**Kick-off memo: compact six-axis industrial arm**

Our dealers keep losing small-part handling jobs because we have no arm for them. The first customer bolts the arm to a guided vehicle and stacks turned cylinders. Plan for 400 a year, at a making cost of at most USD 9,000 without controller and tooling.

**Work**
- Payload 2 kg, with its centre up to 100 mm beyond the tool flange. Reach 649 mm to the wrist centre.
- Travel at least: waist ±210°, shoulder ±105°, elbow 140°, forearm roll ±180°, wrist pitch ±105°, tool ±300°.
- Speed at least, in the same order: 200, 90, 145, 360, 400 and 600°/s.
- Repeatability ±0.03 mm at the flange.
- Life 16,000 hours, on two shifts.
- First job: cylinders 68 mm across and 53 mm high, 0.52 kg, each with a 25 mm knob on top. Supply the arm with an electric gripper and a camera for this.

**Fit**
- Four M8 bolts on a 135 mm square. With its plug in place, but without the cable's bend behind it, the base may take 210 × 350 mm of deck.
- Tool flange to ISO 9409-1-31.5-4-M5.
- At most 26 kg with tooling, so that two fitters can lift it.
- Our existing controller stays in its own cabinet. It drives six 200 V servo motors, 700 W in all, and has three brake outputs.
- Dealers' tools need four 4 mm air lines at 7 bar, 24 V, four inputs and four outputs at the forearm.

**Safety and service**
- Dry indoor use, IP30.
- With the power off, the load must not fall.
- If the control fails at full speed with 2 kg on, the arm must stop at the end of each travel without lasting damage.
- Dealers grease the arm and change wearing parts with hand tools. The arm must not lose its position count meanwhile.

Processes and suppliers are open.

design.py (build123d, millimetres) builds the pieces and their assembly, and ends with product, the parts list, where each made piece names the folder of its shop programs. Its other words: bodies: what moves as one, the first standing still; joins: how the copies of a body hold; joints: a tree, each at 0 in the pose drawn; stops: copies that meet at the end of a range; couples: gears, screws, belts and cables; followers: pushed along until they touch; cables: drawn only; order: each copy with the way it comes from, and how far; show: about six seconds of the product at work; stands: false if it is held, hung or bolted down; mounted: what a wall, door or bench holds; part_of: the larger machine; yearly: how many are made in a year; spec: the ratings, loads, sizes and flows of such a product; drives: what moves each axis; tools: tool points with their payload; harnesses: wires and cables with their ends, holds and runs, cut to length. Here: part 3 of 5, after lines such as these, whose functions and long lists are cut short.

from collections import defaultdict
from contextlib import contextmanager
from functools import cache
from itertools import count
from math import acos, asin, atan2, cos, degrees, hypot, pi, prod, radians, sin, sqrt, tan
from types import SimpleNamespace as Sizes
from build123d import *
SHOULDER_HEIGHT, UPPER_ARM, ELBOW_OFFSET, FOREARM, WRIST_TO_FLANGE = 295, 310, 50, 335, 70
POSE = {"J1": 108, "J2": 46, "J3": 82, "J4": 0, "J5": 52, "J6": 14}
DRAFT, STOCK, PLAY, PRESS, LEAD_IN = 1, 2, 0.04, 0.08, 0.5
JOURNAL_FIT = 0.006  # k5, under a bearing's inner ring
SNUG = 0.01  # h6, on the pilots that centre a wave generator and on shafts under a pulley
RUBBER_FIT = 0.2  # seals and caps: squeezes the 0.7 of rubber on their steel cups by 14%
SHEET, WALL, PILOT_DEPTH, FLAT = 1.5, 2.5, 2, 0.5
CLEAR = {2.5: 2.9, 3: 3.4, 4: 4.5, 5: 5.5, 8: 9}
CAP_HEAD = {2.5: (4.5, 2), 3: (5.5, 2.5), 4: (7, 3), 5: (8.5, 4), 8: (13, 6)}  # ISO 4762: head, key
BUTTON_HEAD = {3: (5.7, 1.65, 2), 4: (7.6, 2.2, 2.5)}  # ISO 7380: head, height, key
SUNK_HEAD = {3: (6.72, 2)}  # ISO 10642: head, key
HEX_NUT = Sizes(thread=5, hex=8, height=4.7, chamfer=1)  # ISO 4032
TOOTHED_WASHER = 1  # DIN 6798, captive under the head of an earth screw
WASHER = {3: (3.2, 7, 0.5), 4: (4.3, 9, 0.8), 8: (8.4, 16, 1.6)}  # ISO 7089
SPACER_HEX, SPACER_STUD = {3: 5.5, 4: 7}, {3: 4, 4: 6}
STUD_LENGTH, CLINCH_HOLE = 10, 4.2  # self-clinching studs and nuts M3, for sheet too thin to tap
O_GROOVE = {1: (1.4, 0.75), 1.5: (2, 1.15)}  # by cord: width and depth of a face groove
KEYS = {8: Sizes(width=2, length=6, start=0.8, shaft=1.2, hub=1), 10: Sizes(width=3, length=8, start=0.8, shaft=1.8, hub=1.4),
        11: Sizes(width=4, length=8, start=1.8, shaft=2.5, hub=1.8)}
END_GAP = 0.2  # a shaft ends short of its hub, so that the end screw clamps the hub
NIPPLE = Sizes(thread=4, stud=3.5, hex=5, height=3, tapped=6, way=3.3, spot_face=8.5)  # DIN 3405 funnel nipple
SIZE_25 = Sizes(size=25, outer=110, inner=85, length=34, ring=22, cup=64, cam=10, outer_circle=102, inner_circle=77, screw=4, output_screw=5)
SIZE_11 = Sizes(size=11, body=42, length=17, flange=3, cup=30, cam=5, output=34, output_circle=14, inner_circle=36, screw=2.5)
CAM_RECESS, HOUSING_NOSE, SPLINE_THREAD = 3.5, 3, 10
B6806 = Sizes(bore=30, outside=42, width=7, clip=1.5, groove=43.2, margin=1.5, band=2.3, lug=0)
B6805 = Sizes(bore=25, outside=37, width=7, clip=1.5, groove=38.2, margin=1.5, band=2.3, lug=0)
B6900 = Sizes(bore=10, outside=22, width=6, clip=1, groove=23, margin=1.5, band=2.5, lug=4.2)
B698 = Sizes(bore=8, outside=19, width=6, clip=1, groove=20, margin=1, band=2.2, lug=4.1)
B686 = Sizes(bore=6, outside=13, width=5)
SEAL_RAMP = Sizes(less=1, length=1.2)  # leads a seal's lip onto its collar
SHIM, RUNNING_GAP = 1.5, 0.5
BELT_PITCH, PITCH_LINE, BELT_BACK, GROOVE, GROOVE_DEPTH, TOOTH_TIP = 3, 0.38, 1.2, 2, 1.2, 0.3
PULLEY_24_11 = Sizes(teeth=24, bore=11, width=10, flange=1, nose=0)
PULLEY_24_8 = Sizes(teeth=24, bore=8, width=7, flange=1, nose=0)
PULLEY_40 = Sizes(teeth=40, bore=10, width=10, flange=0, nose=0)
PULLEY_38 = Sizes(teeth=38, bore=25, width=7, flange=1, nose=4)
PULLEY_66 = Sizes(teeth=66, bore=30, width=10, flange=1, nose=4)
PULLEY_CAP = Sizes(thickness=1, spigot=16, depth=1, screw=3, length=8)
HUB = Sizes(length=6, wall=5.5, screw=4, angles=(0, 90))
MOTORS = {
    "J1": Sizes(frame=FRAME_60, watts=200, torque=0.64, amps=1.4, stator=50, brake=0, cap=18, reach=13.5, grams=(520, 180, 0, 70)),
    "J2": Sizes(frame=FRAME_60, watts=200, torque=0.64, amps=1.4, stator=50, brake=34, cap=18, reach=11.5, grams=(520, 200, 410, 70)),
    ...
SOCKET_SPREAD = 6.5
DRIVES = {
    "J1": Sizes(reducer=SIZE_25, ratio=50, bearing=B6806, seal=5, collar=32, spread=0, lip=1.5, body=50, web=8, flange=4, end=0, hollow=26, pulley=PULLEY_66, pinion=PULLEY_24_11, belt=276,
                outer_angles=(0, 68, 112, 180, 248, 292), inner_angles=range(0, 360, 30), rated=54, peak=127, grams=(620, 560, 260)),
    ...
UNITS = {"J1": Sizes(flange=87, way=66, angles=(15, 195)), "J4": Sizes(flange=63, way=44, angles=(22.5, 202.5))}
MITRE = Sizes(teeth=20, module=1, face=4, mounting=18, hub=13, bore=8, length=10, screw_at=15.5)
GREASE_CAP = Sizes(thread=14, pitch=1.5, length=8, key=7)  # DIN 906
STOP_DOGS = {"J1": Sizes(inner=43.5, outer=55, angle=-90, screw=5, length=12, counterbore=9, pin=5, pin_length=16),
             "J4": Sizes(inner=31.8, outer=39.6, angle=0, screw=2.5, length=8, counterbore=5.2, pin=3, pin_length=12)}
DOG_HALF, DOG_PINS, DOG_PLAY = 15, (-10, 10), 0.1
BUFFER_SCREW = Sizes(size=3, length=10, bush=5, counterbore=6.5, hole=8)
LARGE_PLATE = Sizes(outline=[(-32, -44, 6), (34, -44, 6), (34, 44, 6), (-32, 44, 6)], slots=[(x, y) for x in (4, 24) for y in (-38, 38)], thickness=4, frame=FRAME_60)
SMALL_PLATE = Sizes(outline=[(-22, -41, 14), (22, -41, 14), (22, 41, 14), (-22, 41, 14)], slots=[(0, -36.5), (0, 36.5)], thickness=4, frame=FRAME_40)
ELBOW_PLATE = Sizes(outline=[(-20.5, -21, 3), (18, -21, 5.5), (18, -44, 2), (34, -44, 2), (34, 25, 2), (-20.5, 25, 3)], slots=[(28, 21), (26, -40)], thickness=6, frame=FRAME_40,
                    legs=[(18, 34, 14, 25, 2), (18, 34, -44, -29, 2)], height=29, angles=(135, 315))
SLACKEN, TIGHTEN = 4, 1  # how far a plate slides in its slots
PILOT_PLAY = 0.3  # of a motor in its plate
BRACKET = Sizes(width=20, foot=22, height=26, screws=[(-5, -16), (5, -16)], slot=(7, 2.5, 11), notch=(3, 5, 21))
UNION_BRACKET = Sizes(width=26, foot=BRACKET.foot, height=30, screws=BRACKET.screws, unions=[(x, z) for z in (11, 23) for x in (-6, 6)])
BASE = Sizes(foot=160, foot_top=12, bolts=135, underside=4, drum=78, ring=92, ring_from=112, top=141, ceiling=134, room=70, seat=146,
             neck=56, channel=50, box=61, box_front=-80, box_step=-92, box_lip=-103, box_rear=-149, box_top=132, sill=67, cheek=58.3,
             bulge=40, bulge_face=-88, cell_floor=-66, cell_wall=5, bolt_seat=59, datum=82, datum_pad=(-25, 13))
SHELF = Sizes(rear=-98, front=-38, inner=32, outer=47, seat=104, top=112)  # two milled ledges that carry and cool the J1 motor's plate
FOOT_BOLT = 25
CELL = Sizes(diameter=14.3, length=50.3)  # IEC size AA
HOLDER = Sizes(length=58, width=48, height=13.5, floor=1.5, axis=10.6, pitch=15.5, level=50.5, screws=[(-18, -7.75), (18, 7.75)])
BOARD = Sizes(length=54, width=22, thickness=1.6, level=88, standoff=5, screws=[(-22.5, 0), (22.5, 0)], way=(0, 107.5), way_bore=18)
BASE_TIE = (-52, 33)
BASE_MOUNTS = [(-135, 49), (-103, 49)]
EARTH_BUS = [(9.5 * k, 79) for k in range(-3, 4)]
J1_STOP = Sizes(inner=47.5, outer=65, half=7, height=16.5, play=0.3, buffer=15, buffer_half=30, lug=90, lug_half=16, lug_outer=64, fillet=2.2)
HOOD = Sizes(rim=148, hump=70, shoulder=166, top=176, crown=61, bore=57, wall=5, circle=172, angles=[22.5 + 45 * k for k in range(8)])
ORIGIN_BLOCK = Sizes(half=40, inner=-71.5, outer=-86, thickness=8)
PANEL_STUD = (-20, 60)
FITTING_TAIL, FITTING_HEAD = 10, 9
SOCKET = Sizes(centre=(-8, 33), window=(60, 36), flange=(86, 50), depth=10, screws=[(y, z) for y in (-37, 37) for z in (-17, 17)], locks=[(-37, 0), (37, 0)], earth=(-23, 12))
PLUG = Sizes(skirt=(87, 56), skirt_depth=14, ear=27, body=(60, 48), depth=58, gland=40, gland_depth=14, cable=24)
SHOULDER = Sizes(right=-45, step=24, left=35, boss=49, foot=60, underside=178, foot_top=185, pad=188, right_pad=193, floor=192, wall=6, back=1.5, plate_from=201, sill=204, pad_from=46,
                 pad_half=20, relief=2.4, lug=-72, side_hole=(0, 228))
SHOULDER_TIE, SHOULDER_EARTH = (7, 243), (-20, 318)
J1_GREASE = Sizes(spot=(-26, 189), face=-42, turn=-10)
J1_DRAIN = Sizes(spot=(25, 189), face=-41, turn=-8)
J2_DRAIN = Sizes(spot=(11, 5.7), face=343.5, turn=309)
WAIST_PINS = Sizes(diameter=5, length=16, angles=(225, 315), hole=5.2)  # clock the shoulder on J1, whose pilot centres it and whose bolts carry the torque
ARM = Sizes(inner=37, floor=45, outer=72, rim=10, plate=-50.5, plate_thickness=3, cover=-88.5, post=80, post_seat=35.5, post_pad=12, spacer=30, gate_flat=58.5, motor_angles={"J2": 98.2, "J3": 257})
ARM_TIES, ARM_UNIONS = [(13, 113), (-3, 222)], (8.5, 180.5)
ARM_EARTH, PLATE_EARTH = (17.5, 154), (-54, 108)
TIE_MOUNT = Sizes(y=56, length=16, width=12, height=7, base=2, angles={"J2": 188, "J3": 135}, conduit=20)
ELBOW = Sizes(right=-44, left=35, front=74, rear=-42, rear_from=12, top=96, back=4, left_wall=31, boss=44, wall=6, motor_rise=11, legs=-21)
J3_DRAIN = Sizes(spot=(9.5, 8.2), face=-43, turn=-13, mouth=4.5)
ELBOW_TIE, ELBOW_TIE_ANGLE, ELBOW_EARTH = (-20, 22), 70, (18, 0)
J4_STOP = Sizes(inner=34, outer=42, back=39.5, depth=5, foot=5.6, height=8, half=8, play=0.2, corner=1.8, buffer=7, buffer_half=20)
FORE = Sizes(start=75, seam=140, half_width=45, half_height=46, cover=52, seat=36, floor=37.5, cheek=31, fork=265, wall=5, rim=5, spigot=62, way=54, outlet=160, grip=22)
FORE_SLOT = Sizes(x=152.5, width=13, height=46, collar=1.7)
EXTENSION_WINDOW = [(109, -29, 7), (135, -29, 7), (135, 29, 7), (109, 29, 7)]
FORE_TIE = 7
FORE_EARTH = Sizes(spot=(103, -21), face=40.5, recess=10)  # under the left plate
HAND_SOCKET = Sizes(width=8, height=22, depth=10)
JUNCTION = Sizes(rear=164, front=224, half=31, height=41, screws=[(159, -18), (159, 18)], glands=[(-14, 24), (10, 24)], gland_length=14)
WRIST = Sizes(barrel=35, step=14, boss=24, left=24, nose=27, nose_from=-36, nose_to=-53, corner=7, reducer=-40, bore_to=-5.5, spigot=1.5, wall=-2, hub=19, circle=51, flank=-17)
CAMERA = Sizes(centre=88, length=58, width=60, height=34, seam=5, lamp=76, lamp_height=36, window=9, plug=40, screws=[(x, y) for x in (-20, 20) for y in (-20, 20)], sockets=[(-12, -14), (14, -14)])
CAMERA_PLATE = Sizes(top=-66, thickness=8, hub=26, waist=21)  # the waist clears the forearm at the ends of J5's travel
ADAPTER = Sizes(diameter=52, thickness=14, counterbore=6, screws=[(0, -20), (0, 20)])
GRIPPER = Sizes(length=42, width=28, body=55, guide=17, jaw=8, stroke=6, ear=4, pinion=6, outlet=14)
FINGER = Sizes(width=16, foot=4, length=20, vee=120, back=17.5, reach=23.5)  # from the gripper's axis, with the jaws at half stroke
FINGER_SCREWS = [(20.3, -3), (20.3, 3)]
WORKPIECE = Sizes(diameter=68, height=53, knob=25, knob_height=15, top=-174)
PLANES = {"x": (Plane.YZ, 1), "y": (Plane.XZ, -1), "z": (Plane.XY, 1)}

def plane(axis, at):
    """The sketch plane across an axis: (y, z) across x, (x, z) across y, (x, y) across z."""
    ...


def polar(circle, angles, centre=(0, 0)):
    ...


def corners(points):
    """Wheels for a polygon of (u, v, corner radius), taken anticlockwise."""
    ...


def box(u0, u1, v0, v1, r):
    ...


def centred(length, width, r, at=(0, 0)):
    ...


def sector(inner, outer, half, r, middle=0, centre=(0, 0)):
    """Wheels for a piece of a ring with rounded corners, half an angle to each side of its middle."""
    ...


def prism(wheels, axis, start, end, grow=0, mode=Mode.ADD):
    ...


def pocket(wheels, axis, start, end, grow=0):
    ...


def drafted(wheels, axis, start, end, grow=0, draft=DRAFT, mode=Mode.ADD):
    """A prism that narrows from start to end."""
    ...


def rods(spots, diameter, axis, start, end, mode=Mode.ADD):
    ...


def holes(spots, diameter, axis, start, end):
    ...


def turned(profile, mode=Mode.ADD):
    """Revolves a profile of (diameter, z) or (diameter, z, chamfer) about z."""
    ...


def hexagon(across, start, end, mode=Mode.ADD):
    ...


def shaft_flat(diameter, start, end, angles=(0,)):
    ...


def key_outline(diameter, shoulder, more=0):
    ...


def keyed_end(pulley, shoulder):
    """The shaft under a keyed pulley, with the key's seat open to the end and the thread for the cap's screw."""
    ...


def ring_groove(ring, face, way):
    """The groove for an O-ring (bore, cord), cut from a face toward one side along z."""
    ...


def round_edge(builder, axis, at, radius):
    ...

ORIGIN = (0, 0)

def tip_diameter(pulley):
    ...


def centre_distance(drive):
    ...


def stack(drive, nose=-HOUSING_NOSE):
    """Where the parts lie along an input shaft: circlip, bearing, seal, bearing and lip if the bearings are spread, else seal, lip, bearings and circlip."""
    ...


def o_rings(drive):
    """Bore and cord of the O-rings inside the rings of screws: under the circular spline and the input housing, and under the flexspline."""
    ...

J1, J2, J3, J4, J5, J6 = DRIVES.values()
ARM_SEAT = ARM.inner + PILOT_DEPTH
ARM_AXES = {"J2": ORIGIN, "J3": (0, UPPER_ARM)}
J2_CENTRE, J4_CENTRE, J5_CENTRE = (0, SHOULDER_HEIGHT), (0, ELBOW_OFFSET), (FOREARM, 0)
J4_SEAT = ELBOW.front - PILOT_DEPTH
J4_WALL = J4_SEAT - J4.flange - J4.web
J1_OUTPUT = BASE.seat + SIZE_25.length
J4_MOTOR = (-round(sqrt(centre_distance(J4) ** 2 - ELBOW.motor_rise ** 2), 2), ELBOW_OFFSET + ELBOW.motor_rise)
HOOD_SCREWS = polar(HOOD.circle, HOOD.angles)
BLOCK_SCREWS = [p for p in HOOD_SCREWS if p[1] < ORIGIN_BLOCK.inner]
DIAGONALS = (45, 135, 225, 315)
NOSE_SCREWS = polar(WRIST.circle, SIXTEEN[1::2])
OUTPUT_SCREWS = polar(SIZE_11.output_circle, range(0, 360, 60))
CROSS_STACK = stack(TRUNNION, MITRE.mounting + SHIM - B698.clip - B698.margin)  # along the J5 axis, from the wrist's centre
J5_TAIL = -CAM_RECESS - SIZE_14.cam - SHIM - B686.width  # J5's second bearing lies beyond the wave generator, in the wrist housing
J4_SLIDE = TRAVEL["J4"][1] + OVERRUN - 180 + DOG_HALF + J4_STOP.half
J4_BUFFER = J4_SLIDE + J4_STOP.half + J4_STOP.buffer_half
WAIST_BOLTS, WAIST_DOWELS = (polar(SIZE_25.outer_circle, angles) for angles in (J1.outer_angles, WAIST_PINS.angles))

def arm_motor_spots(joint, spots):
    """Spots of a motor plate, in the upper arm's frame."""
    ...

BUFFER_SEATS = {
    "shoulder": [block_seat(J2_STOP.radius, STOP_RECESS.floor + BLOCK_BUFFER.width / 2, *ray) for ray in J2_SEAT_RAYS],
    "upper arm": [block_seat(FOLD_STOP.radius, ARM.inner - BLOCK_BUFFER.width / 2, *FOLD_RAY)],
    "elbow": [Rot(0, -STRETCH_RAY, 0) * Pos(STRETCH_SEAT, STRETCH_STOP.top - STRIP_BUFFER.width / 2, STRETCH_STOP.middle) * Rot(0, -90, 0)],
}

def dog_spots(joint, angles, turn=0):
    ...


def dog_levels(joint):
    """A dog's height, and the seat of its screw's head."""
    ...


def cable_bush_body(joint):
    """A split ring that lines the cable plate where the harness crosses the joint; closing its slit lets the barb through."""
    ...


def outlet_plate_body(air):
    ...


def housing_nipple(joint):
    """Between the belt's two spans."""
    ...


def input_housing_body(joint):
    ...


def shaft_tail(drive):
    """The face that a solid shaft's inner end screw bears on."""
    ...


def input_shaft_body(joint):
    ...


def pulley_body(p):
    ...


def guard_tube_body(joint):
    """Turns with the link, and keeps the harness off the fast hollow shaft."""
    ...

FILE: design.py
def plate_slots(p):
    return [[(x + way, y, CLEAR[4] / 2) for way in (-SLACKEN, TIGHTEN)] for x, y in p.slots]


def motor_plate_body(p, angles=DIAGONALS, legs=()):
    f = p.frame
    with BuildPart() as plate:
        prism(corners(p.outline), "z", 0, p.thickness)
        holes([ORIGIN], f.pilot + PILOT_PLAY, "z", 0, p.thickness)
        holes(polar(f.circle, angles), f.screw, "z", 0, p.thickness)
        for leg in legs:
            prism(box(*leg), "z", p.thickness, p.height)
        for slot in plate_slots(p):
            pocket(slot, "z", 0, p.height if legs else p.thickness)
    return plate.part


def make_j1_input_housing():
    return input_housing_body("J1")


def make_j2_input_housing():
    return input_housing_body("J2")


def make_j3_input_housing():
    return input_housing_body("J3")


def make_j4_input_housing():
    return input_housing_body("J4")


def make_j5_input_housing():
    return input_housing_body("J5")


def make_j6_input_housing():
    return input_housing_body("J6")


def make_arm_input_shaft():
    return input_shaft_body("J2")


def make_j5_input_shaft():
    return input_shaft_body("J5")


def make_j6_input_shaft():
    return input_shaft_body("J6")


def make_j1_guard_tube():
    return guard_tube_body("J1")


def make_j4_guard_tube():
    return guard_tube_body("J4")


def make_j2_cable_bush():
    return cable_bush_body("J2")


def make_j3_cable_bush():
    return cable_bush_body("J3")


def make_air_outlet_plate():
    return outlet_plate_body(air=True)


def make_hand_outlet_plate():
    return outlet_plate_body(air=False)


def make_large_motor_plate():
    return motor_plate_body(LARGE_PLATE)


def make_small_motor_plate():
    return motor_plate_body(SMALL_PLATE)


def make_elbow_motor_plate():
    return motor_plate_body(ELBOW_PLATE, ELBOW_PLATE.angles, ELBOW_PLATE.legs)


def make_pulley_24t_bore_11():
    return pulley_body(PULLEY_24_11)


def make_pulley_24t_bore_8():
    return pulley_body(PULLEY_24_8)


def make_pulley_40t_bore_10():
    return pulley_body(PULLEY_40)


def make_pulley_38t_bore_25():
    return pulley_body(PULLEY_38)


def make_pulley_66t_bore_30():
    return pulley_body(PULLEY_66)


# ================================================================ bought parts
def roller_track(r, gap):
    """The crossed-roller track between a reducer's two rings."""
    middle = r.ring / 2 - r.length + 1
    return [(r.inner + gap, middle - 3), (r.inner + gap + 3, middle - 1.5), (r.inner + gap + 3, middle + 1.5), (r.inner + gap, middle + 3)]


def make_flexspline(joint):
    """Hat-shaped flexspline with the outer ring of the output bearing."""
    d, r = DRIVES[joint], DRIVES[joint].reducer
    back, front = -r.length, r.ring - r.length
    with BuildPart() as spline:
        turned([(r.cup - 1.3, back), (r.outer - PLAY, back, 0.3), (r.outer - PLAY, front), (r.inner + 0.1, front), *roller_track(r, 0.1)[::-1], (r.inner + 0.1, back + 1.5),
                (r.cup - 0.1, back + 1.5), (r.cup - 0.1, -CAM_RECESS), (r.cup - 1.3, -CAM_RECESS)])
        holes(polar(r.outer_circle, d.outer_angles), CLEAR[r.output_screw if d is J1 else r.screw], "z", back, front)
        if d is not J5:
            ring_groove(o_rings(d).outer, back, 1)
        if d is J1:
            holes(WAIST_BOLTS, CAP_HEAD[r.output_screw][0] + 0.5, "z", front, front - r.output_screw)
            holes([(x, -y) for x, y in WAIST_DOWELS], WAIST_PINS.hole, "z", back, back + WAIST_PINS.length / 2 + 1)
        if dog := STOP_DOGS.get(joint):
            holes(dog_spots(joint, DOG_PINS, dog.angle), dog.pin, "z", front, front - dog.pin_length / 2)
            holes(dog_spots(joint, [0], dog.angle), dog.screw, "z", front, front - SPLINE_THREAD)
    return spline.part


def make_circular_spline(joint):
    """Circular spline with the inner ring of the output bearing."""
    d, r = DRIVES[joint], DRIVES[joint].reducer
    with BuildPart() as spline:
        turned([(r.cup, 2 - r.length), (r.inner - PLAY, 2 - r.length), *roller_track(r, -PLAY), (r.inner - PLAY, 0, 0.3), (r.cup, 0)])
        holes(polar(r.inner_circle, [-a for a in d.inner_angles]), r.screw, "z", 0, -SPLINE_THREAD)
        if d is not J5:
            ring_groove(o_rings(d).inner, 0, -1)
        if d.hollow:
            holes(polar(r.inner_circle, UNITS[joint].angles), 3, "z", 0, -SPLINE_THREAD)
    return spline.part


def make_wave_generator(joint):
    d, r, at = DRIVES[joint], DRIVES[joint].reducer, stack(DRIVES[joint])
    back = -CAM_RECESS - r.cam
    with BuildPart() as cam:
        rods([ORIGIN], r.cup - 1.4, "z", back, -CAM_RECESS)
        if d.hollow:
            tail, tight, loose = 0.5 - r.length - d.seal, d.bearing.bore + JOURNAL_FIT, d.bearing.bore - SNUG
            turned([(0, tail), (d.collar - SEAL_RAMP.less, tail), (d.collar, tail + SEAL_RAMP.length), (d.collar, at.first - SEAL_RAMP.length), (d.collar - SEAL_RAMP.less, at.first),
                    (tight, at.first), (tight, at.face), (loose, at.face + 0.5), (loose, at.end, 0.3), (0, at.end)])
            holes([ORIGIN], d.hollow, "z", tail, at.end)
            shaft_flat(d.bearing.bore, at.end - HUB.length, at.end, [-a for a in HUB.angles])
        else:
            holes([ORIGIN], d.end, "z", back, 0)
            prism(box(d.end / 2 - FLAT + 0.02, d.end, -d.end / 2, d.end / 2, 0), "z", back, -CAM_RECESS)
    return cam.part


def make_j6_circular_spline():
    r, face = SIZE_11, WRIST.nose_to - WRIST.reducer
    with BuildPart() as case:
        prism(centred(2 * WRIST.nose, 2 * WRIST.nose, WRIST.corner), "z", face, face - r.flange)
        rods([ORIGIN], r.body - PLAY, "z", face, 0)
        turned([(0, 0), (r.cup, 0), (r.cup, -11), (r.output + 2.1, -11), (r.output + 2.1, -14.1), (r.output + 0.1, -14.1), (r.output + 0.1, -r.length), (0, -r.length)], Mode.SUBTRACT)
        holes(NOSE_SCREWS, CLEAR[3], "z", face, face - r.flange)
        holes(polar(r.inner_circle, J6.inner_angles), r.screw, "z", 0, -SPLINE_THREAD)
    return case.part


def make_j6_flexspline():
    r = SIZE_11
    with BuildPart() as cup:
        turned([(7.5, -r.length), (r.output, -r.length), (r.output, -14.05), (r.output + 2, -14.05), (r.output + 2, -11.05), (r.cup - 0.1, -11.05), (r.cup - 0.1, -CAM_RECESS),
                (r.cup - 1.3, -CAM_RECESS), (r.cup - 1.3, 4.5 - r.length), (7.5, 4.5 - r.length)])
        holes(OUTPUT_SCREWS, 3, "z", -r.length, 4.5 - r.length)
    return cup.part


def make_stator(joint):
    m, f = MOTORS[joint], MOTORS[joint].frame
    with BuildPart() as stator:
        prism(centred(f.square, f.square, 2), "z", -f.ear, 0)
        rods([ORIGIN], f.square - 2, "z", -m.stator, -f.ear)
        prism(centred(f.square, f.square / 2, 1), "z", -m.stator, -f.ear)
        prism(centred(f.square / 2, f.square, 1), "z", -m.stator, -f.ear)
        rods([ORIGIN], f.pilot, "z", 0, 2)
        holes([ORIGIN], f.shaft + 0.1, "z", -m.stator, 2)
        holes([ORIGIN], f.journal + 0.1, "z", -8, 2)
        holes([ORIGIN], f.rotor + 0.6, "z", 5.95 - m.stator, -7.95)
        holes(polar(f.circle, f.angles), CLEAR[f.screw], "z", -f.ear, 0)
    return stator.part


def make_rotor(joint):
    m, f = MOTORS[joint], MOTORS[joint].frame
    with BuildPart() as rotor:
        rods([ORIGIN], f.shaft - 0.02, "z", -m.stator - m.brake - 4, 0)
        rods([ORIGIN], f.journal, "z", -8, m.reach)
        rods([ORIGIN], f.rotor, "z", 6 - m.stator, -8)
        if m.brake:
            rods([ORIGIN], f.rotor + 8, "z", -m.stator - 7, -m.stator - 4)  # friction disc
        keyed_end(DRIVES[joint].pinion, m.reach)
    return rotor.part


def make_brake(joint):
    m, f = MOTORS[joint], MOTORS[joint].frame
    with BuildPart() as brake:
        rods([ORIGIN], f.square - 2, "z", -m.stator - m.brake, -m.stator)
        holes([ORIGIN], f.shaft + 1, "z", -m.stator - m.brake, -m.stator)
        holes([ORIGIN], f.rotor + 9, "z", -m.stator - 7.1, -m.stator - 3.9)
    return brake.part


def motor_sockets(joint):
    """The mouths of the power and encoder sockets, which open along y."""
    m = MOTORS[joint]
    return [(x, m.frame.cap / 2 + rise, -m.stator - m.brake - m.cap / 2) for x, rise in ((-SOCKET_SPREAD, -1), (SOCKET_SPREAD, 2))]


def make_encoder(joint):
    m, f = MOTORS[joint], MOTORS[joint].frame
    face = -m.stator - m.brake
    with BuildPart() as encoder:
        turned([(0, face - m.cap), (f.cap, face - m.cap, 1.5), (f.cap, face), (f.shaft + 1, face), (f.shaft + 1, face - 5), (0, face - 5)])
        pocket(box(-f.cap, f.cap, f.cap / 2 - 2, f.cap, 0), "z", face - m.cap, face)
        for (x, y, z), size in zip(motor_sockets(joint), ((12, 9), (12, 6))):
            prism(centred(*size, 0.5, (x, z)), "y", y - 9, y)
    return encoder.part


def make_belt(joint):
    # Only the back of the belt is drawn, not the teeth that lie in the pulleys' grooves
    d = DRIVES[joint]
    wheels = [(0, 0, tip_diameter(d.pinion) / 2), (centre_distance(d), 0, tip_diameter(d.pulley) / 2)]
    half = (d.pinion.width - 1) / 2
    with BuildPart() as belt:
        prism(wheels, "z", -half, half, grow=BELT_BACK)
        pocket(wheels, "z", -half, half)
    return belt.part


def make_mitre_gear():
    """Straight mitre gear; the apex of its pitch cone is the origin."""
    g = MITRE
    pitch, lean = g.teeth * g.module / 2, sqrt(0.5)
    small, root = 1 - g.face * lean / pitch, 1.25 * g.module * lean
    flank = [(-1.4, 0.92), (-0.5, 0.86), (0, 0.72), (0.5, 0.52), (1, 0.27)]  # height over the pitch cone and half thickness, in modules
    tooth = [Vector(pitch + h * g.module * lean, s * w * g.module, pitch - h * g.module * lean) for s, way in ((-1, flank), (1, flank[::-1])) for h, w in way]
    with BuildPart() as gear:
        turned([(g.bore, (pitch + root) * small), (2 * (pitch - root) * small, (pitch + root) * small), (2 * (pitch - root), pitch + root), (g.hub + 2, 2 * pitch - g.hub / 2 - 1),
                (g.hub, 2 * pitch - g.hub / 2 - 1), (g.hub, g.mounting), (g.bore, g.mounting)])
        one = Solid.make_loft([Wire.make_polygon([p * f for p in tooth]) for f in (small + 0.01, 0.99)], True)
        with PolarLocations(0, g.teeth):
            add(one)
        holes([(0, g.screw_at)], 3, "x", 0, g.hub)
    return gear.part


def make_ring(bore, outside, width):
    with BuildPart() as ring:
        turned([(bore, 0), (outside, 0), (outside, width), (bore, width)])
    return ring.part


def make_bearing_ring(b, outer):
    """The outer ring is drawn with the balls and the recessed seals, the inner with the balls' track."""
    land, rim, section = b.bore + 0.32 * (b.outside - b.bore) + 0.06 * outer, b.outside if outer else b.bore, b.outside - b.bore
    with BuildPart() as ring:
        turned([(rim, 0), (land, 0), *((land - rise * section, part * b.width) for rise, part in ((0, 0.25), (0.12, 0.35), (0.12, 0.65), (0, 0.75))), (land, b.width), (rim, b.width)])
        for face in (0, b.width) if outer else ():
            holes([ORIGIN], b.outside - 0.25 * section, "z", face - 0.25, face + 0.25)
    return ring.part


def make_circlip(b):
    with BuildPart() as clip:
        add(make_ring(b.groove - 2 * b.band, b.groove - 0.04, b.clip))
        if b.lug:
            eyes = polar(b.groove - b.lug - 0.1, (-27, 27))
            rods(eyes, b.lug - 0.1, "z", 0, b.clip)
            holes(eyes, 2, "z", 0, b.clip)
        pocket(box(0, b.outside, -2, 2, 0), "z", 0, b.clip)
    return clip.part


def make_shim_ring(bore, width):
    return make_ring(bore + 0.1, bore + 2, width)


def make_key(diameter):
    k = KEYS[diameter]
    with BuildPart() as key:
        prism(key_outline(diameter, 0), "x", diameter / 2 - k.shaft, diameter / 2 - k.shaft + k.width)
    return key.part


def make_grease_nipple():
    n = NIPPLE
    with BuildPart() as nipple:
        hexagon(n.hex, 0, n.height)
        turned([(0, -n.stud), (n.thread, -n.stud, 0.4), (n.thread, 0), (0, 0)])
        turned([(0, n.height - 1.2), (1.5, n.height - 1.2), (n.hex - 1, n.height), (0, n.height)], Mode.SUBTRACT)
    return nipple.part


def make_lip_seal(joint):
    d = DRIVES[joint]
    bore, outside = d.collar - 2 * RUBBER_FIT, d.bearing.outside + RUBBER_FIT
    with BuildPart() as seal:
        turned([(outside, 0), (outside, d.seal), (bore + 1, d.seal), (bore, 2), (bore, 1), (bore + 2, 1), (bore + 2.5, d.seal - 1.2), (outside - 2, d.seal - 1.2), (outside - 2, 0)])
    return seal.part


def make_o_ring(bore, cord):
    with BuildPart() as ring:
        Torus((bore + cord) / 2, cord / 2)
    return ring.part


def make_cap_screw(d, length):
    head, key = CAP_HEAD[d]
    with BuildPart() as screw:
        turned([(0, -length), (d, -length, 0.12 * d), (d, 0), (head, 0), (head, d, 0.1 * d), (0, d)])
        hexagon(key, 0.45 * d, d, Mode.SUBTRACT)
    return screw.part


def make_button_screw(d, length):
    head, height, key = BUTTON_HEAD[d]
    with BuildPart() as screw:
        turned([(0, -length), (d, -length, 0.12 * d), (d, 0), (head, 0), (head, 0.15 * height), (0.85 * head, 0.6 * height), (0.5 * head, height), (0, height)])
        hexagon(key, 0.35 * height, height, Mode.SUBTRACT)
    return screw.part


def make_sunk_screw(d, length):
    head, key = SUNK_HEAD[d]
    with BuildPart() as screw:
        turned([(0, -length), (d, -length, 0.12 * d), (d, (d - head) / 2), (head, 0), (0, 0)])
        hexagon(key, -0.4 * d, 0, Mode.SUBTRACT)
    return screw.part


def make_earth_screw(d, length):
    with BuildPart() as screw:
        with Locations((0, 0, TOOTHED_WASHER)):
            add(make_button_screw(d, length))
        rods([ORIGIN], 2 * d, "z", 0, TOOTHED_WASHER)
    return screw.part


def make_set_screw(d, length):
    with BuildPart() as screw:
        turned([(0, -length), (d, -length, 0.12 * d), (d, 0), (0, 0)])
        hexagon(d / 2, -d / 2, 0, Mode.SUBTRACT)
    return screw.part


def make_spacer(d, length):
    with BuildPart() as spacer:
        hexagon(SPACER_HEX[d], 0, length)
        rods([ORIGIN], d, "z", -SPACER_STUD[d], 0)
        holes([ORIGIN], d, "z", length, length - spacer_thread(d, length))
    return spacer.part


def spacer_thread(d, length):
    return min(3 * d, length - 1)


def make_pillar():
    with BuildPart() as pillar:
        hexagon(SPACER_HEX[3], 0, ARM.spacer)
        holes([ORIGIN], 3, "z", 0, ARM.spacer)
    return pillar.part


def make_clinch_stud():
    with BuildPart() as stud:
        turned([(0, 0), (3, 0), (3, STUD_LENGTH, 0.35), (0, STUD_LENGTH)])
    return stud.part


def make_clinch_nut():
    with BuildPart() as nut:
        turned([(3, -0.9), (CLINCH_HOLE, -0.9), (CLINCH_HOLE, 0), (6.3, 0), (6.3, 1.5), (3, 1.5)])
    return nut.part


def make_lock_nut():
    with BuildPart() as nut:
        hexagon(5.5, 0, 2.4)
        turned([(0, 2.4), (5.2, 2.4), (5.2, 4, 0.4), (0, 4)])
        holes([ORIGIN], 3, "z", 0, 4)
    return nut.part


def make_earth_nut():
    with BuildPart() as nut:
        rods([ORIGIN], 6.5, "z", 0, TOOTHED_WASHER)
        hexagon(5.5, TOOTHED_WASHER, 2.4 + TOOTHED_WASHER)
        holes([ORIGIN], 3, "z", 0, 2.4 + TOOTHED_WASHER)
    return nut.part


def make_grommet():
    hole, wall = BOARD.way_bore, BASE.cell_wall
    with BuildPart() as grommet:
        turned([(hole - 3, 1.5, 0.5), (hole + 2.5, 1.5, 0.5), (hole + 2.5, 0), (hole, 0), (hole, -wall), (hole + 1.4, -wall), (hole - 1, -wall - 1.5), (hole - 3, -wall - 1.5, 0.5)])
    return grommet.part


def make_dowel(d, length):
    with BuildPart() as pin:
        turned([(0, 0), (d, 0, LEAD_IN), (d, length, LEAD_IN), (0, length)])
    return pin.part


def make_grease_cap():
    c = GREASE_CAP
    with BuildPart() as cap:
        turned([(0, -c.length), (c.thread, -c.length, 1), (c.thread, 0), (0, 0)])
        hexagon(c.key, -c.length / 2, 0, Mode.SUBTRACT)
    return cap.part


def make_hex_nut():
    n, over = HEX_NUT, HEX_NUT.hex + 2 * HEX_NUT.chamfer - 0.2
    with BuildPart() as nut:
        hexagon(n.hex, 0, n.height)
        turned([(0, 0), (over, 0, n.chamfer), (over, n.height, n.chamfer), (0, n.height)], Mode.INTERSECT)
        holes([ORIGIN], n.thread, "z", 0, n.height)
    return nut.part


def make_j1_buffer():
    """A length of round cord, bent along the track."""
    s = J1_STOP
    with BuildPart() as buffer:
        with BuildSketch(Plane.XZ.rotated((0, 0, -s.buffer_half))):
            with Locations(((s.inner + s.outer) / 2, s.height / 2)):
                Circle(s.buffer / 2)
        revolve(axis=Axis.Z, revolution_arc=2 * s.buffer_half)
    return buffer.part


def make_j4_buffer():
    """A length of strip along the track's outer wall, where the forearm extension shuts it in."""
    s = J4_STOP
    with BuildPart() as buffer:
        prism(sector(s.outer - s.buffer, s.outer, s.buffer_half, s.corner), "z", 0, s.depth)
    return buffer.part


def make_buffer(b):
    """From its back to its face, with the bonded steel bush drawn in one with the urethane."""
    s = BUFFER_SCREW
    with BuildPart() as buffer:
        prism(centred(b.length, b.width, 1), "z", 0, b.thickness)
        holes([ORIGIN], CLEAR[s.size], "z", 0, s.bush)
        holes([ORIGIN], s.counterbore, "z", s.bush, b.thickness)
    return buffer.part


def make_tie_mount():
    t = TIE_MOUNT
    with BuildPart() as mount:
        prism(centred(t.length, t.width, 2), "z", 0, t.height)
        pocket(centred(5, 1.6, 0, (0, t.height - 2)), "y", -t.width, t.width)
        holes([ORIGIN], CLEAR[4], "z", 0, t.base)
        holes([ORIGIN], 8.2, "z", t.base, t.height)
    return mount.part


def make_air_fitting():
    with BuildPart() as fitting:
        hexagon(9, 0, 4)
        turned([(0, -FITTING_TAIL), (8, -FITTING_TAIL), (8, 7), (6, 7), (6, 8), (8.5, 8), (8.5, FITTING_HEAD), (0, FITTING_HEAD)])
        turned([(0, -FITTING_TAIL), (4, -FITTING_TAIL), (4, -2), (2.5, -2), (2.5, 1), (4, 1), (4, FITTING_HEAD), (0, FITTING_HEAD)], Mode.SUBTRACT)
    return fitting.part


def make_fitting_nut():
    with BuildPart() as nut:
        hexagon(10, 0, 2.5)
        holes([ORIGIN], 8, "z", 0, 2.5)
    return nut.part


def make_machine_socket():
    s = SOCKET
    with BuildPart() as socket:
        prism(centred(*s.flange, 5), "z", 0, 4)
        prism(centred(*s.window, 2), "z", -s.depth, 14)
        holes(s.screws, CLEAR[3], "z", 0, 4)
        rods(s.locks, 8, "z", 4, 10)
        holes(s.locks, 4, "z", 1, 10)
        holes([s.earth], 4, "z", -s.depth, 7 - s.depth)
    return socket.part


def make_machine_plug():
    p, s = PLUG, SOCKET
    with BuildPart() as plug:
        prism(centred(*p.skirt, 8), "z", 4, 4 + p.skirt_depth)
        round_edge(plug, "z", 4 + p.skirt_depth, 3)
        drafted(centred(*p.body, 4), "z", 4 + p.skirt_depth, p.depth, grow=1.5, draft=2)
        prism(centred(p.skirt[0] - 3, 34, 3), "z", 4 + p.skirt_depth, p.ear)
        hexagon(p.gland, p.depth, p.depth + 8)
        turned([(0, p.depth), (p.gland - 3, p.depth), (p.gland - 3, p.depth + p.gland_depth, 3), (0, p.depth + p.gland_depth)])
        pocket(centred(*s.window, 2), "z", 4, 14.1, grow=0.1)
        holes(s.screws + s.locks, 8.4, "z", 4, 10)
        holes(s.locks, CLEAR[4], "z", 4, p.ear)
    return plug.part


def make_hand_socket():
    h = HAND_SOCKET
    with BuildPart() as socket:
        prism(centred(h.width, h.height, 0.5), "z", -h.depth, 0)
        prism(centred(h.width + 2, h.height + 6, 0.5), "z", 0, 5)
        for side in (-1, 1):
            prism(corners([(side * h.height / 2, -SHEET, 0), (side * (h.height / 2 + 0.6), -SHEET, 0), (side * h.height / 2, -SHEET - 4, 0)]), "x", -2, 2)
    return socket.part


def make_cell_holder():
    h = HOLDER
    with BuildPart() as holder:
        prism(centred(h.length, h.width, 2), "z", 0, h.height)
        holes([(k * h.pitch, h.axis) for k in (-1, 0, 1)], CELL.diameter + 0.1, "x", -CELL.length / 2, CELL.length / 2)
        holes(h.screws, CLEAR[3], "z", 0, h.height)
        holes(h.screws, 6.5, "z", h.floor, h.height)
    return holder.part


def make_cell():
    with BuildPart() as cell:
        turned([(0, 0), (CELL.diameter, 0, 0.4), (CELL.diameter, CELL.length - 1.2, 0.4), (5.1, CELL.length - 1.2), (5.1, CELL.length), (0, CELL.length)])
    return cell.part


def make_junction_box():
    j = JUNCTION
    with BuildPart() as case:
        prism(box(j.rear, j.front, -j.half, j.half, 2), "z", 0, j.height)
        round_edge(case, "z", j.height, 1.5)
        prism(box(j.rear - 11, j.rear + 5, 4 - j.half, j.half - 4, 2), "z", 0, SHEET)
        pocket(box(j.rear + 2, j.front - 2, 2 - j.half, j.half - 2, 1), "z", 0, j.height - 2)
        holes(j.screws, CLEAR[3], "z", 0, SHEET)
        rods(j.glands, 12, "x", j.front, j.front + j.gland_length)
        for side in (-1, 1):
            rods([(x, 6) for x in (j.rear + 6, j.front - 6)], 4.5, "y", side * j.half, side * (j.half + 1))  # the heads of its lid's screws
    return case.part


def make_camera():
    c = CAMERA
    with BuildPart() as camera:
        prism(centred(c.length, c.width, 3), "z", -c.height, 0)
        holes(c.screws, 3, "z", 0, -7)
        pocket(centred(36, 14, 2, (0, -14)), "y", -c.width / 2, 1 - c.width / 2)  # indicator panel
        rods([(x, -14) for x in (-13, 13)], 6, "y", 1 - c.width / 2, 0.2 - c.width / 2)  # buttons
        with BuildSketch(Plane.XY.offset(c.seam - c.height)):  # seam of the front cover
            RectangleRounded(c.length, c.width, 3)
            RectangleRounded(c.length - 2, c.width - 2, 2, mode=Mode.SUBTRACT)
        extrude(amount=2, mode=Mode.SUBTRACT)
        rods(c.sockets, 12, "y", c.width / 2, c.width / 2 + 8)
        for k in range(-3, 4):
            pocket(centred(1.6, 4, 0, (4 * k, 2 - c.height)), "y", c.width / 2, c.width / 2 - 2)  # vents
    return camera.part


def make_camera_plug():
    with BuildPart() as plug:
        turned([(0, 8.5), (12, 8.5), (12, 0), (15, 0, 0.5), (15, 12, 0.5), (13, 12), (13, CAMERA.plug - 12), (8, CAMERA.plug), (0, CAMERA.plug)])
    return plug.part


def make_lamp():
    c = CAMERA
    with BuildPart() as lamp:
        for drop, side in ((0, c.length - 6), (6, c.length - 4), (c.lamp_height - 10, c.lamp - 2), (c.lamp_height, c.lamp)):
            with BuildSketch(Plane.XY.offset(-c.height - drop)):
                RectangleRounded(side, side, 8)
        loft(ruled=True)
        with BuildSketch(Plane.XY.offset(-c.height - 8)):  # cooling flutes
            with PolarLocations(c.lamp / 2, 4), GridLocations(0, 10, 1, 5):
                Rectangle(14, 6)
        extrude(amount=18 - c.lamp_height, mode=Mode.SUBTRACT)
    return lamp.part


def make_lamp_window():
    c, top = CAMERA, -CAMERA.height - CAMERA.lamp_height
    with BuildPart() as window:
        prism(centred(c.lamp, c.lamp, 8), "z", top, top - c.window)
        round_edge(window, "z", top - c.window, 2)
        pocket(centred(c.lamp - 6, c.lamp - 6, 5), "z", top, top - c.window + 3)
    return window.part


def jaw_section(grow):
    """The T-slot in which the gripper's jaws run."""
    low = -GRIPPER.body - GRIPPER.guide
    half = [(6 + grow, low - GRIPPER.jaw), (6 + grow, low + 3 - grow), (9 + grow, low + 3 - grow), (9 + grow, low + 8 + grow)]
    return [(y, z, 0) for y, z in half] + [(-y, z, 0) for y, z in half[::-1]]


def make_gripper():
    g = GRIPPER
    with BuildPart() as gripper:
        prism(centred(g.length, g.width, 3), "z", -g.body, 0)
        prism([(*spot, 5.5) for spot in ADAPTER.screws], "z", -g.ear, 0)
        prism(centred(g.length + 6, g.width + 2, 1.5), "z", -g.body - g.guide, -g.body)
        pocket(jaw_section(0.04), "x", -g.length / 2, g.length / 2)
        holes(ADAPTER.screws, CLEAR[4], "z", -g.ear, 0)
        rods([(0, -g.outlet)], 10, "x", g.length / 2, g.length / 2 + 4)  # cable outlet
        pocket(centred(22, 40, 1, (0, -g.body / 2)), "y", g.width / 2, g.width / 2 - 0.3)  # recess of the type plate
        for side in (-1, 1):  # side mounting holes
            holes([(x, 14 - g.body) for x in (-15, 15)], CLEAR[3], "y", side * g.width / 2, side * (g.width / 2 - 5))
        holes([(0, -g.body / 2)], CLEAR[3], "x", -g.length / 2, 5 - g.length / 2)
        holes([ORIGIN], g.pinion + 0.06, "z", -g.ear, -g.body - g.guide)
    return gripper.part


def make_gripper_pinion():
    g = GRIPPER
    with BuildPart() as pinion:
        rods([ORIGIN], g.pinion, "z", -g.ear - 0.1, 8.1 - g.body - g.guide)
    return pinion.part


def make_jaw():
    g, low = GRIPPER, -GRIPPER.body - GRIPPER.guide
    with BuildPart() as jaw:
        prism(jaw_section(0), "x", g.stroke / 2, (g.length - g.stroke) / 2)
        prism(box(g.stroke / 2, FINGER.reach, -6, 6, 0), "z", low - g.jaw, low - 0.5)
        holes(FINGER_SCREWS, 2.5, "z", low - g.jaw, low - 2)
    return jaw.part


def make_workpiece():
    w = WORKPIECE
    with BuildPart() as work:
        turned([(0, 0), (w.knob, 0, 2), (w.knob, -w.knob_height), (w.diameter, -w.knob_height, 0.5), (w.diameter, -w.knob_height - w.height, 0.5),
                (w.knob + 1, -w.knob_height - w.height), (w.knob + 1, 2 - w.height), (0, 2 - w.height)])
    return work.part


X, Y, Z = Vector(1, 0, 0), Vector(0, 1, 0), Vector(0, 0, 1)
DECK = FOOT_BOLT - BASE.foot_top - WASHER[8][2]  # the mounting face, above the tips of the bolts that go into the vehicle's deck
S = Pos(0, 0, DECK)
B = S * Rot(0, 0, -POSE["J1"])
U = S * Pos(0, 0, SHOULDER_HEIGHT) * Rot(0, POSE["J2"], 0)
E = U * Pos(0, 0, UPPER_ARM) * Rot(0, POSE["J3"] - 90, 0)
F = E * Pos(0, 0, ELBOW_OFFSET) * Rot(POSE["J4"], 0, 0)
W = F * Pos(FOREARM, 0, 0) * Rot(0, POSE["J5"] - 90, 0)
T = W * Rot(0, 0, -POSE["J6"])
OVER = Rot(180, 0, 0)
LINKS = ["base", "shoulder", "upper arm", "elbow", "forearm", "wrist", "flange"]


def frame(origin, z, x):
    return Location(Plane(origin, x, z))


def up(z):
    return Pos(0, 0, z)


def point(link, *at):
    return [round(v, 3) for v in (link * Pos(*at)).position]


def heading(link, way):
    return [round(v, 6) for v in (link * Pos(Vector(way).normalized())).position - link.position]


def standing(link, spots, axis, at, side):
    """Places on a face across an axis, with their z toward one side of it."""
    flat, sign = plane(axis, at), PLANES[axis][1]
    return [link * frame(flat.from_local_coords(tuple(spot)), flat.z_dir * sign * side, flat.x_dir) for spot in spots]


def arm_motor_frame(joint):
    (x, z), ahead = arm_motor_spots(joint, [ORIGIN, (1, 0)])
    return U * frame((x, ARM.floor, z), Y, (ahead[0] - x, 0, ahead[1] - z))

# For each joint: the frame and link of its circular spline, those of its flexspline, and its motor plate.
MOUNTS = {
    "J1": Sizes(drive=B * frame((0, 0, BASE.seat), -Z, X), link="base", output=S * frame((0, 0, BASE.seat), -Z, X), other="shoulder",
                plate=B * Pos(-centre_distance(J1), 0, SHELF.seat - LARGE_PLATE.thickness), turn=0),
    "J2": Sizes(drive=U * frame((0, ARM_SEAT, 0), Y, X), link="upper arm", output=S * frame((0, ARM_SEAT, SHOULDER_HEIGHT), Y, X), other="shoulder", plate=arm_motor_frame("J2"), turn=90),
    "J3": Sizes(drive=U * frame((0, ARM_SEAT, UPPER_ARM), Y, X), link="upper arm", output=E * frame((0, ARM_SEAT, 0), Y, X), other="elbow", plate=arm_motor_frame("J3"), turn=90),
    "J4": Sizes(drive=E * frame((J4_SEAT, *J4_CENTRE), -X, Y), link="elbow", output=F * frame((J4_SEAT, 0, 0), -X, Y), other="forearm",
                plate=E * frame((J4_WALL - ELBOW_PLATE.height, *J4_MOTOR), X, Y), turn=-90),
    "J5": Sizes(drive=F * frame((FOREARM, -FORE.cheek, 0), -Y, X), link="forearm", output=W * frame((0, -FORE.cheek, 0), -Y, X), other="wrist",
                plate=F * frame((FOREARM - centre_distance(J5), -FORE.seat, 0), -Y, X), turn=0),
    "J6": Sizes(drive=W * up(WRIST.reducer), link="wrist", output=T * up(WRIST.reducer), other="flange", plate=F * frame((FOREARM - centre_distance(J6), FORE.seat, 0), Y, X), turn=0),
}
CROSS = W * frame((0, 0, 0), Y, X)
PANEL = B * frame((BASE.box_rear - 2, *SOCKET.centre), -X, Y)
BOARD_PLACE = B * frame((0, BASE.cell_floor - BOARD.standoff, BOARD.level), -Y, X)
HAND_PLACE = F * frame((FORE_SLOT.x, -FORE.seat - SHEET, 0), -Y, X)
BRACKETS = {
    "base": B * Pos(*BASE_TIE, BASE.underside),
    "shoulder": S * frame((SHOULDER_TIE[0], SHOULDER.back, SHOULDER_TIE[1]), -Y, Z),
    "arm low": U * frame((ARM_TIES[0][0], ARM.plate - ARM.plate_thickness, ARM_TIES[0][1]), -Y, Z),
    "arm high": U * frame((ARM_TIES[1][0], ARM.plate - ARM.plate_thickness, ARM_TIES[1][1]), -Y, -Z),
    "elbow": E * frame((ELBOW_TIE[0], ELBOW.back, ELBOW_TIE[1]), -Y, X) * Rot(0, 0, ELBOW_TIE_ANGLE),
    "forearm": F * frame((EXTENSION_WINDOW[0][0], -FORE_TIE, 0), X, -Z),
}
UNION_PLACE = U * frame((ARM_UNIONS[0], ARM.plate - ARM.plate_thickness, ARM_UNIONS[1]), -Y, -X)
UNIONS = standing(UNION_PLACE, UNION_BRACKET.unions, "y", -SHEET, -1)
# Each link that the 200 V wires pass has an earth screw on masked, bare metal, and the cable plate a stud.
# Each has a wire of its own from a screw in the base; the wire leaves along x.
BUS_PLACES = [B * frame((x, BASE.cell_floor + BASE.cell_wall, z), Y, -Z) for x, z in EARTH_BUS]
EARTHS = {
    "shoulder": S * frame((SHOULDER_EARTH[0], SHOULDER.back, SHOULDER_EARTH[1]), -Y, -Z),
    "upper arm": U * frame((ARM_EARTH[0], ARM.plate - ARM.plate_thickness, ARM_EARTH[1]), -Y, -X - 2 * Z),
    "cable plate": U * frame((PLATE_EARTH[0], ARM.plate - ARM.plate_thickness, PLATE_EARTH[1]), -Y, Z),
    "elbow": E * frame((ELBOW_EARTH[0], ELBOW.back, ELBOW_EARTH[1]), -Y, -X),
    "forearm": standing(F, [FORE_EARTH.spot], "y", FORE_EARTH.face, 1)[0],
}
PANEL_EARTHS = {"socket": PANEL * frame((*SOCKET.earth, -SOCKET.depth), -Z, -Y), "plate": B * frame((BASE.box_rear, *PANEL_STUD), X, -Y)}
J1_SLIDER, J4_SLIDER = B * up(BASE.top) * Rot(0, 0, J1_STOP.lug + 180), E * frame((ELBOW.front - J4_STOP.depth, *J4_CENTRE), X, -Y)
CAMERA_PLACE = T * Pos(CAMERA.centre, 0, CAMERA_PLATE.top - CAMERA_PLATE.thickness)
GRIPPER_PLACE = T * up(CAMERA_PLATE.top - CAMERA_PLATE.thickness - ADAPTER.thickness)

# ================================================================ copies, in the order of assembly
places, bodies, joins, named, benches = defaultdict(list), defaultdict(list), [], {}, [[]]


def copy(piece, place, body):
    places[piece].append(place)
    bodies[body].append(f"{piece}-{len(places[piece])}")
    return bodies[body][-1]


def step(names, place, travel):
    """Puts copies in along the z of a place; a negative travel comes from below it, and a list of moves leads outward."""
    if isinstance(travel, list):
        benches[-1].append({"put": names, "path": [[round(v * leg.length, 4) for v in heading(place, leg)] for leg in travel]})
    else:
        benches[-1].append({"put": names, "from": heading(place, Z * travel), "travel": abs(travel)})
    return names


def put(piece, place, body, travel=30, along=None):
    """One copy or several of a piece, as one step."""
    many = place if isinstance(place, list) else [place]
    names = step([copy(piece, p, body) for p in many], along or many[0], travel)
    return names if isinstance(place, list) else names[0]


@contextmanager
def bench(name, place, travel):
    """What is put inside is built aside, and then goes in as one."""
    benches.append([])
    yield
    steps = benches.pop()
    benches[-1].append({"group": name, "steps": steps})
    step(["@" + name], place, travel)


def toward(link, way):
    return link * Location(Plane((0, 0, 0), z_dir=way))


def screws(kind, d, length, spots, body, travel=None):
    # All screws are bought with a locking patch on the thread, which their names leave out
    return put(f"{kind} screw M{d}x{length}", spots, body, travel or length + 1)


def put_under_overhang(piece, link, spots, z, body):
    """Each copy comes in toward the waist axis, and then down."""
    return [put(piece, link * Pos(x, y, z), body, [Z * 26, Vector(x, y).normalized() * 60]) for x, y in spots]


def pulley_name(p):
    return f"Pulley {p.teeth}T bore {p.bore}"


def fit_shim(bore, width, place, body, travel=30):
    put(f"Shim ring {bore}x{width:g}", place, body, travel)


def fit_keyed_pulley(p, shoulder, body):
    """A key carries the torque; the cap and its screw clamp the pulley against the shoulder."""
    k, face = KEYS[p.bore], shoulder * up(p.flange + p.width)
    put(f"Key {k.width}x{k.width}x{k.length}", shoulder, body, [X * 3, Z * 20])
    pulley = put(pulley_name(p), shoulder, body)
    put("Pulley cap", face, body)
    screws("Countersunk", PULLEY_CAP.screw, PULLEY_CAP.length, [face * up(PULLEY_CAP.thickness)], body)
    return pulley


def fit_input_pulley(drive, at, place, body):
    fit_shim(drive.bearing.bore, at.pulley - at.face, place * up(at.face), body)
    return fit_keyed_pulley(drive.pulley, place * up(at.pulley), body)


def fit_mitre_gear(place, body):
    fit_shim(MITRE.bore, SHIM, place * up(MITRE.mounting), body, -14)
    gear = put("Mitre gear", place, body, -14)
    screws("Set", 3, 3, standing(place, [(0, MITRE.screw_at)], "x", MITRE.bore / 2 - FLAT + 3, 1), body)
    return gear


def fit_nipple(link, spot, axis, face, side, body):
    put("Grease nipple", standing(link, [spot], axis, face, side), body, 10)


def fit_drain(link, spot, axis, face, side, body):
    put("Drain plug", standing(link, [spot], axis, face, side), body, 20)


def fit_dog(joint):
    d, m, r = STOP_DOGS[joint], MOUNTS[joint], DRIVES[joint].reducer
    place = m.output * up(r.ring - r.length) * Rot(0, 0, d.angle)
    pins = put(f"Dowel {d.pin}x{d.pin_length}", standing(place, dog_spots(joint, DOG_PINS), "z", -d.pin_length / 2, 1), m.other)
    joins.extend([pin, f"{joint} flexspline-1", "press"] for pin in pins)
    put(f"{joint} stop dog", place, m.other)
    screws("Cap", d.screw, d.length, standing(place, dog_spots(joint, [0]), "z", dog_levels(joint)[1], 1), m.other)


def fit_buffers(piece, link, body):
    for face in BUFFER_SEATS[body]:
        put(piece, link * face, body)
        screws("Cap", BUFFER_SCREW.size, BUFFER_SCREW.length, [link * face * up(BUFFER_SCREW.bush)], body, 25)


BEARINGS = {"6806": B6806, "6805": B6805, "6900": B6900, "698": B698, "686": B686}


def fit_bearing(bearing, place, inner, outer, travel):
    (size,) = (name for name, b in BEARINGS.items() if b is bearing)
    return step([copy(f"Bearing {size} inner ring", place, inner), copy(f"Bearing {size} outer ring", place, outer)], place, travel)


def seal_name(drive):
    return f"Lip seal {drive.collar}x{drive.bearing.outside}"


def clip_name(bearing):
    return f"{'Circlip' if bearing.lug else 'Snap ring'} {bearing.outside}"


def fit_o_ring(ring, face, body):
    """Lays an O-ring into the groove of a face that looks along z."""
    put("O-ring {}x{}".format(*ring), face * up(-O_GROOVE[ring[1]][1] / 2), body)


def fit_reducer(joint, travel):
    # The two wrist reducers have no room for O-rings: their faces get liquid gasket, which isn't drawn
    d, m = DRIVES[joint], MOUNTS[joint]
    parts = [copy(f"{joint} circular spline", m.drive, m.link), copy(f"{joint} flexspline", m.output, m.other)]
    if d is not J5:
        parts.append(copy(f"{joint} wave generator", m.drive, f"{joint} input"))
    if d in (J5, J6):
        return step(parts, m.drive, travel)
    with bench(f"{joint} reducer", m.drive, travel):
        step(parts, m.drive, travel)
        fit_o_ring(o_rings(d).inner, m.drive, m.link)
        if d.hollow:
            fit_hollow_input(joint)
        fit_o_ring(o_rings(d).outer, m.output * up(-d.reducer.length) * OVER, m.other)


def bolt_outer_ring(joint, length):
    d, m = DRIVES[joint], MOUNTS[joint]
    screws("Cap", 3, length, standing(m.output, polar(d.reducer.outer_circle, d.outer_angles), "z", d.reducer.ring - d.reducer.length, 1), m.other)


def fit_hollow_input(joint):
    """On the bench, with the shaft's tail on the anvil: the seal slides up its ramp in plain sight, and then the bearings are pressed on by their inner rings."""
    d, m, at, shaft = DRIVES[joint], MOUNTS[joint], stack(DRIVES[joint]), f"{joint} input"
    with bench(f"{joint} sealed housing", m.drive, 45):
        housing = put(f"{joint} input housing", m.drive, m.link)
        joins.append([put(seal_name(d), m.drive * up(at.seal), m.link, -20), housing, "press"])
    screws("Countersunk", 3, 8, standing(m.drive, polar(d.reducer.inner_circle, UNITS[joint].angles), "z", d.flange - END_GAP, 1), m.link)
    for level in (at.first, at.last):
        joins.append([fit_bearing(d.bearing, m.drive * up(level), shaft, m.link, 40)[0], f"{joint} wave generator-1", "press"])
    put(clip_name(d.bearing), m.drive * up(at.clip), m.link)
    hub = m.drive * up(at.end - HUB.length) * OVER
    named[joint, "pulley"] = put(pulley_name(d.pulley), hub, shaft, -30)
    for axis in "xy":
        screws("Set", HUB.screw, round(HUB.wall + FLAT), standing(hub, [(0, -HUB.length / 2)], axis, d.pulley.bore / 2 + HUB.wall, 1), shaft)


def fit_solid_shaft(drive, at, place, turned_by, housing, piece, body, link):
    """Bearings, seal, shaft and circlip; the shaft goes in from the grease side, its ramp first."""
    bearing = lambda level, travel: fit_bearing(drive.bearing, place * up(level), body, link, travel)[0]
    way = -1 if drive.spread else 1
    rings = [bearing(at.last, 30 * way)]
    joins.append([put(seal_name(drive), place * up(at.seal), link, -25), housing, "press"])
    shaft = put(piece, place * Rot(0, 0, turned_by), body, -50)
    if drive.spread:
        rings.append(bearing(at.first, -30))
    put(clip_name(drive.bearing), place * up(at.clip), link, 20 * way)
    joins.extend([ring, shaft, "press"] for ring in rings)


def fit_input(joint, travel):
    """The input housing of a solid shaft, with all that it carries."""
    d, m, at, body = DRIVES[joint], MOUNTS[joint], stack(DRIVES[joint]), f"{joint} input"
    if joint in ARM_AXES:
        fit_o_ring(o_rings(d).inner, m.drive * up(d.web), m.link)
    with bench(f"{joint} input unit", m.drive, travel):
        housing = put(f"{joint} input housing", m.drive, m.link)
        fit_solid_shaft(d, at, m.drive, 0, housing, "Arm input shaft" if joint in ARM_AXES else f"{joint} input shaft", body, m.link)
        if joint in ARM_AXES:
            fit_nipple(m.drive, *housing_nipple(joint), "z", d.web + d.flange, 1, m.link)
        if d is J5:
            put("J5 wave generator", m.drive, body, -20)
            fit_shim(B686.bore, SHIM, m.drive * up(J5_TAIL + B686.width), body, -20)
            fit_bearing(B686, m.drive * up(J5_TAIL), body, m.other, -20)
            fit_end_screw(joint)
        if d is J6:
            named["J6 gear"] = fit_mitre_gear(W * OVER, body)
        else:
            named[joint, "pulley"] = fit_input_pulley(d, at, m.drive, body)


def bolt_input(joint, length, travel=None):
    """One ring of screws draws input housing, link and circular spline together."""
    d, m = DRIVES[joint], MOUNTS[joint]
    screws("Cap", d.reducer.screw, length, standing(m.drive, polar(d.reducer.inner_circle, [-a for a in d.inner_angles]), "z", d.web + d.flange, 1), m.link, travel)


def fit_end_screw(joint):
    d = DRIVES[joint]
    size, place = d.end // 2, MOUNTS[joint].drive * up(shaft_tail(d)) * OVER
    put(f"Washer M{size}", place, f"{joint} input", 40)
    put(f"Cap screw M{size}x{2 * size}", place * up(WASHER[size][2]), f"{joint} input", 40)


def fit_guard(joint, link):
    d, m = DRIVES[joint], MOUNTS[joint]
    joins.append([put(f"{joint} guard tube", m.output, m.other), link, "press"])
    joins.append([put(seal_name(d), m.output * up(-d.reducer.length) * OVER, m.other, -90), link, "press"])


def motor_place(joint):
    return MOUNTS[joint].plate * Rot(0, 0, MOUNTS[joint].turn)


def fit_motor(joint, plate_name, plate, link, travel, screw_length=10, screw_travel=None, head="Cap"):
    """Motor, plate and pulley go in as one; the belt is laid on, and the plate drawn back and screwed down."""
    d, m, f, place, rotor = DRIVES[joint], MOUNTS[joint], MOTORS[joint].frame, motor_place(joint), f"{joint} rotor"
    wheel = CROSS * up(CROSS_STACK.belt) if d is J6 else m.drive * up(stack(d).belt)
    aim = (place.inverse() * wheel).position
    with bench(f"{joint} motor unit", m.plate, travel):
        parts = ["motor stator", "encoder"] + ["brake"] * bool(MOTORS[joint].brake)
        step([copy(f"{joint} {part}", place, link) for part in parts] + [copy(f"{joint} motor rotor", place, rotor)], place, 30)
        put(plate_name, m.plate, link)
        screws(head, f.screw, f.ear + plate.thickness, standing(place, polar(f.circle, f.angles), "z", -f.ear, -1), link, 115)
        named[joint, "pinion"] = fit_keyed_pulley(d.pinion, place * up(MOTORS[joint].reach), rotor)
    benches[-1].append({"put": [copy(f"{joint} belt", place * up(aim.Z) * Rot(0, 0, degrees(atan2(aim.Y, aim.X))), link)], "in_place": "wound"})
    screws("Cap", 4, screw_length, standing(m.plate, plate.slots, "z", *((0, -1) if d.hollow else (plate.thickness, 1))), link, screw_travel)


def clinch(piece, spots, plate, body, travel):
    names = put(piece, spots, body, travel)
    joins.extend([name, plate, "press"] for name in names)
    return names


def fit_earth(link, length=6):
    (named["earth", link],) = screws("Earth", 3, length, [EARTHS[link]], link)


def fit_bracket(name, link, on_studs=False):
    named[name] = put("Harness bracket", BRACKETS[name], link, 40, toward(F, -Y) if link == "forearm" else None)
    spots = standing(BRACKETS[name], BRACKET.screws, "z", SHEET, 1)
    put("Lock nut" if on_studs else "Button screw M3x6", spots, link, 8)


def fit_air(name, spots, thickness, link):
    named[name] = put("Air fitting", spots, link, 15)
    put("Fitting nut", [spot * up(-thickness) * OVER for spot in spots], link, 12)


# base and waist
put("Base", B, "base")
named["bus"] = screws("Earth", 4, 6, BUS_PLACES, "base")
screws("Earth", 4, 6, standing(B, BASE_MOUNTS[:1], "y", -BASE.box, -1), "base")
with bench("J1 slider", B, 30):
    put("J1 buffer", J1_SLIDER, "J1 slider")
    for hand in (-1, 1):
        shoe_place = J1_SLIDER * Rot(0, 0, hand * (J1_STOP.buffer_half + J1_STOP.half))
        joins.append([put("J1 stop slider", shoe_place, "J1 slider", 20, toward(shoe_place, Y * hand)), "J1 buffer-1", "glue"])
put("Reducer hood", B, "base", 50)
put("Origin block", B * up(HOOD.rim), "base")
screws("Button", 3, 12, standing(B, [p for p in HOOD_SCREWS if p not in BLOCK_SCREWS], "z", HOOD.rim, 1), "base")
screws("Button", 3, 20, standing(B, BLOCK_SCREWS, "z", HOOD.rim + ORIGIN_BLOCK.thickness, 1), "base")

# shoulder
with bench("shoulder", S, 100):
    fit_guard("J1", put("Shoulder", S, "shoulder"))
    fit_reducer("J2", 40)
    bolt_outer_ring("J2", 25)
    fit_buffers("Block buffer", S, "shoulder")
    fit_bracket("shoulder", "shoulder")
    fit_nipple(S, J1_GREASE.spot, "x", J1_GREASE.face, -1, "shoulder")
    fit_drain(S, J1_DRAIN.spot, "x", J1_DRAIN.face, -1, "shoulder")
    fit_drain(S, J2_DRAIN.spot, "z", J2_DRAIN.face, 1, "shoulder")
    joins.extend([pin, "Shoulder-1", "press"] for pin in
                 put(f"Dowel {WAIST_PINS.diameter}x{WAIST_PINS.length}", standing(S, WAIST_DOWELS, "z", J1_OUTPUT + WAIST_PINS.length / 2, -1), "shoulder"))
    fit_reducer("J1", 100)
    # The shoulder's head overhangs its bolts, so they are driven from below, on the bench, and their nuts stand on the pads
    for pad_level, pad_bolts in ((SHOULDER.pad, [p for p in WAIST_BOLTS if p[1] > SHOULDER.right]), (SHOULDER.right_pad, [p for p in WAIST_BOLTS if p[1] < SHOULDER.right])):
        screws("Cap", SIZE_25.output_screw, pad_level - J1_OUTPUT + SIZE_25.ring, standing(S, pad_bolts, "z", J1_OUTPUT - SIZE_25.ring + SIZE_25.output_screw, -1), "shoulder")
        put_under_overhang(f"Hex nut M{HEX_NUT.thread}", S, pad_bolts, pad_level, "shoulder")
    fit_dog("J1")
bolt_input("J1", 20)
fit_motor("J1", "Large motor plate", LARGE_PLATE, "base", -130, 12)

# upper arm and elbow
with bench("upper arm", toward(U, Y), 110):
    put("Upper arm", U, "upper arm")
    fit_buffers("Block buffer", U, "upper arm")
fit_input("J2", 50)
bolt_input("J2", 16)
fit_end_screw("J2")
put("Grease cap", standing(S, [J2_CENTRE], "y", SHOULDER.back, -1), "shoulder")
with bench("elbow", toward(E, -Y), 40):
    put("Elbow", E, "elbow")
    fit_buffers("Strip buffer", E, "elbow")
    fit_drain(E, J3_DRAIN.spot, "z", J3_DRAIN.face, -1, "elbow")
    fit_reducer("J3", 40)
    bolt_outer_ring("J3", 25)
fit_input("J3", 50)
bolt_input("J3", 16)
fit_end_screw("J3")
put("Grease cap", standing(E, [ORIGIN], "y", ELBOW.back, -1), "elbow")
fit_motor("J2", "Large motor plate", LARGE_PLATE, "upper arm", 140, head="Button")  # low heads slide under the rim of the motor cover
fit_motor("J3", "Small motor plate", SMALL_PLATE, "upper arm", 140)

# forearm and wrist
named["J4 buffers"] = put("J4 buffer", [J4_SLIDER * Rot(0, 0, hand * J4_BUFFER) for hand in (-1, 1)], "elbow")
joins.extend([buffer, "Elbow-1", "glue"] for buffer in named["J4 buffers"])
put("J4 stop slider", J4_SLIDER * Rot(0, 0, J4_SLIDE), "J4 slider")
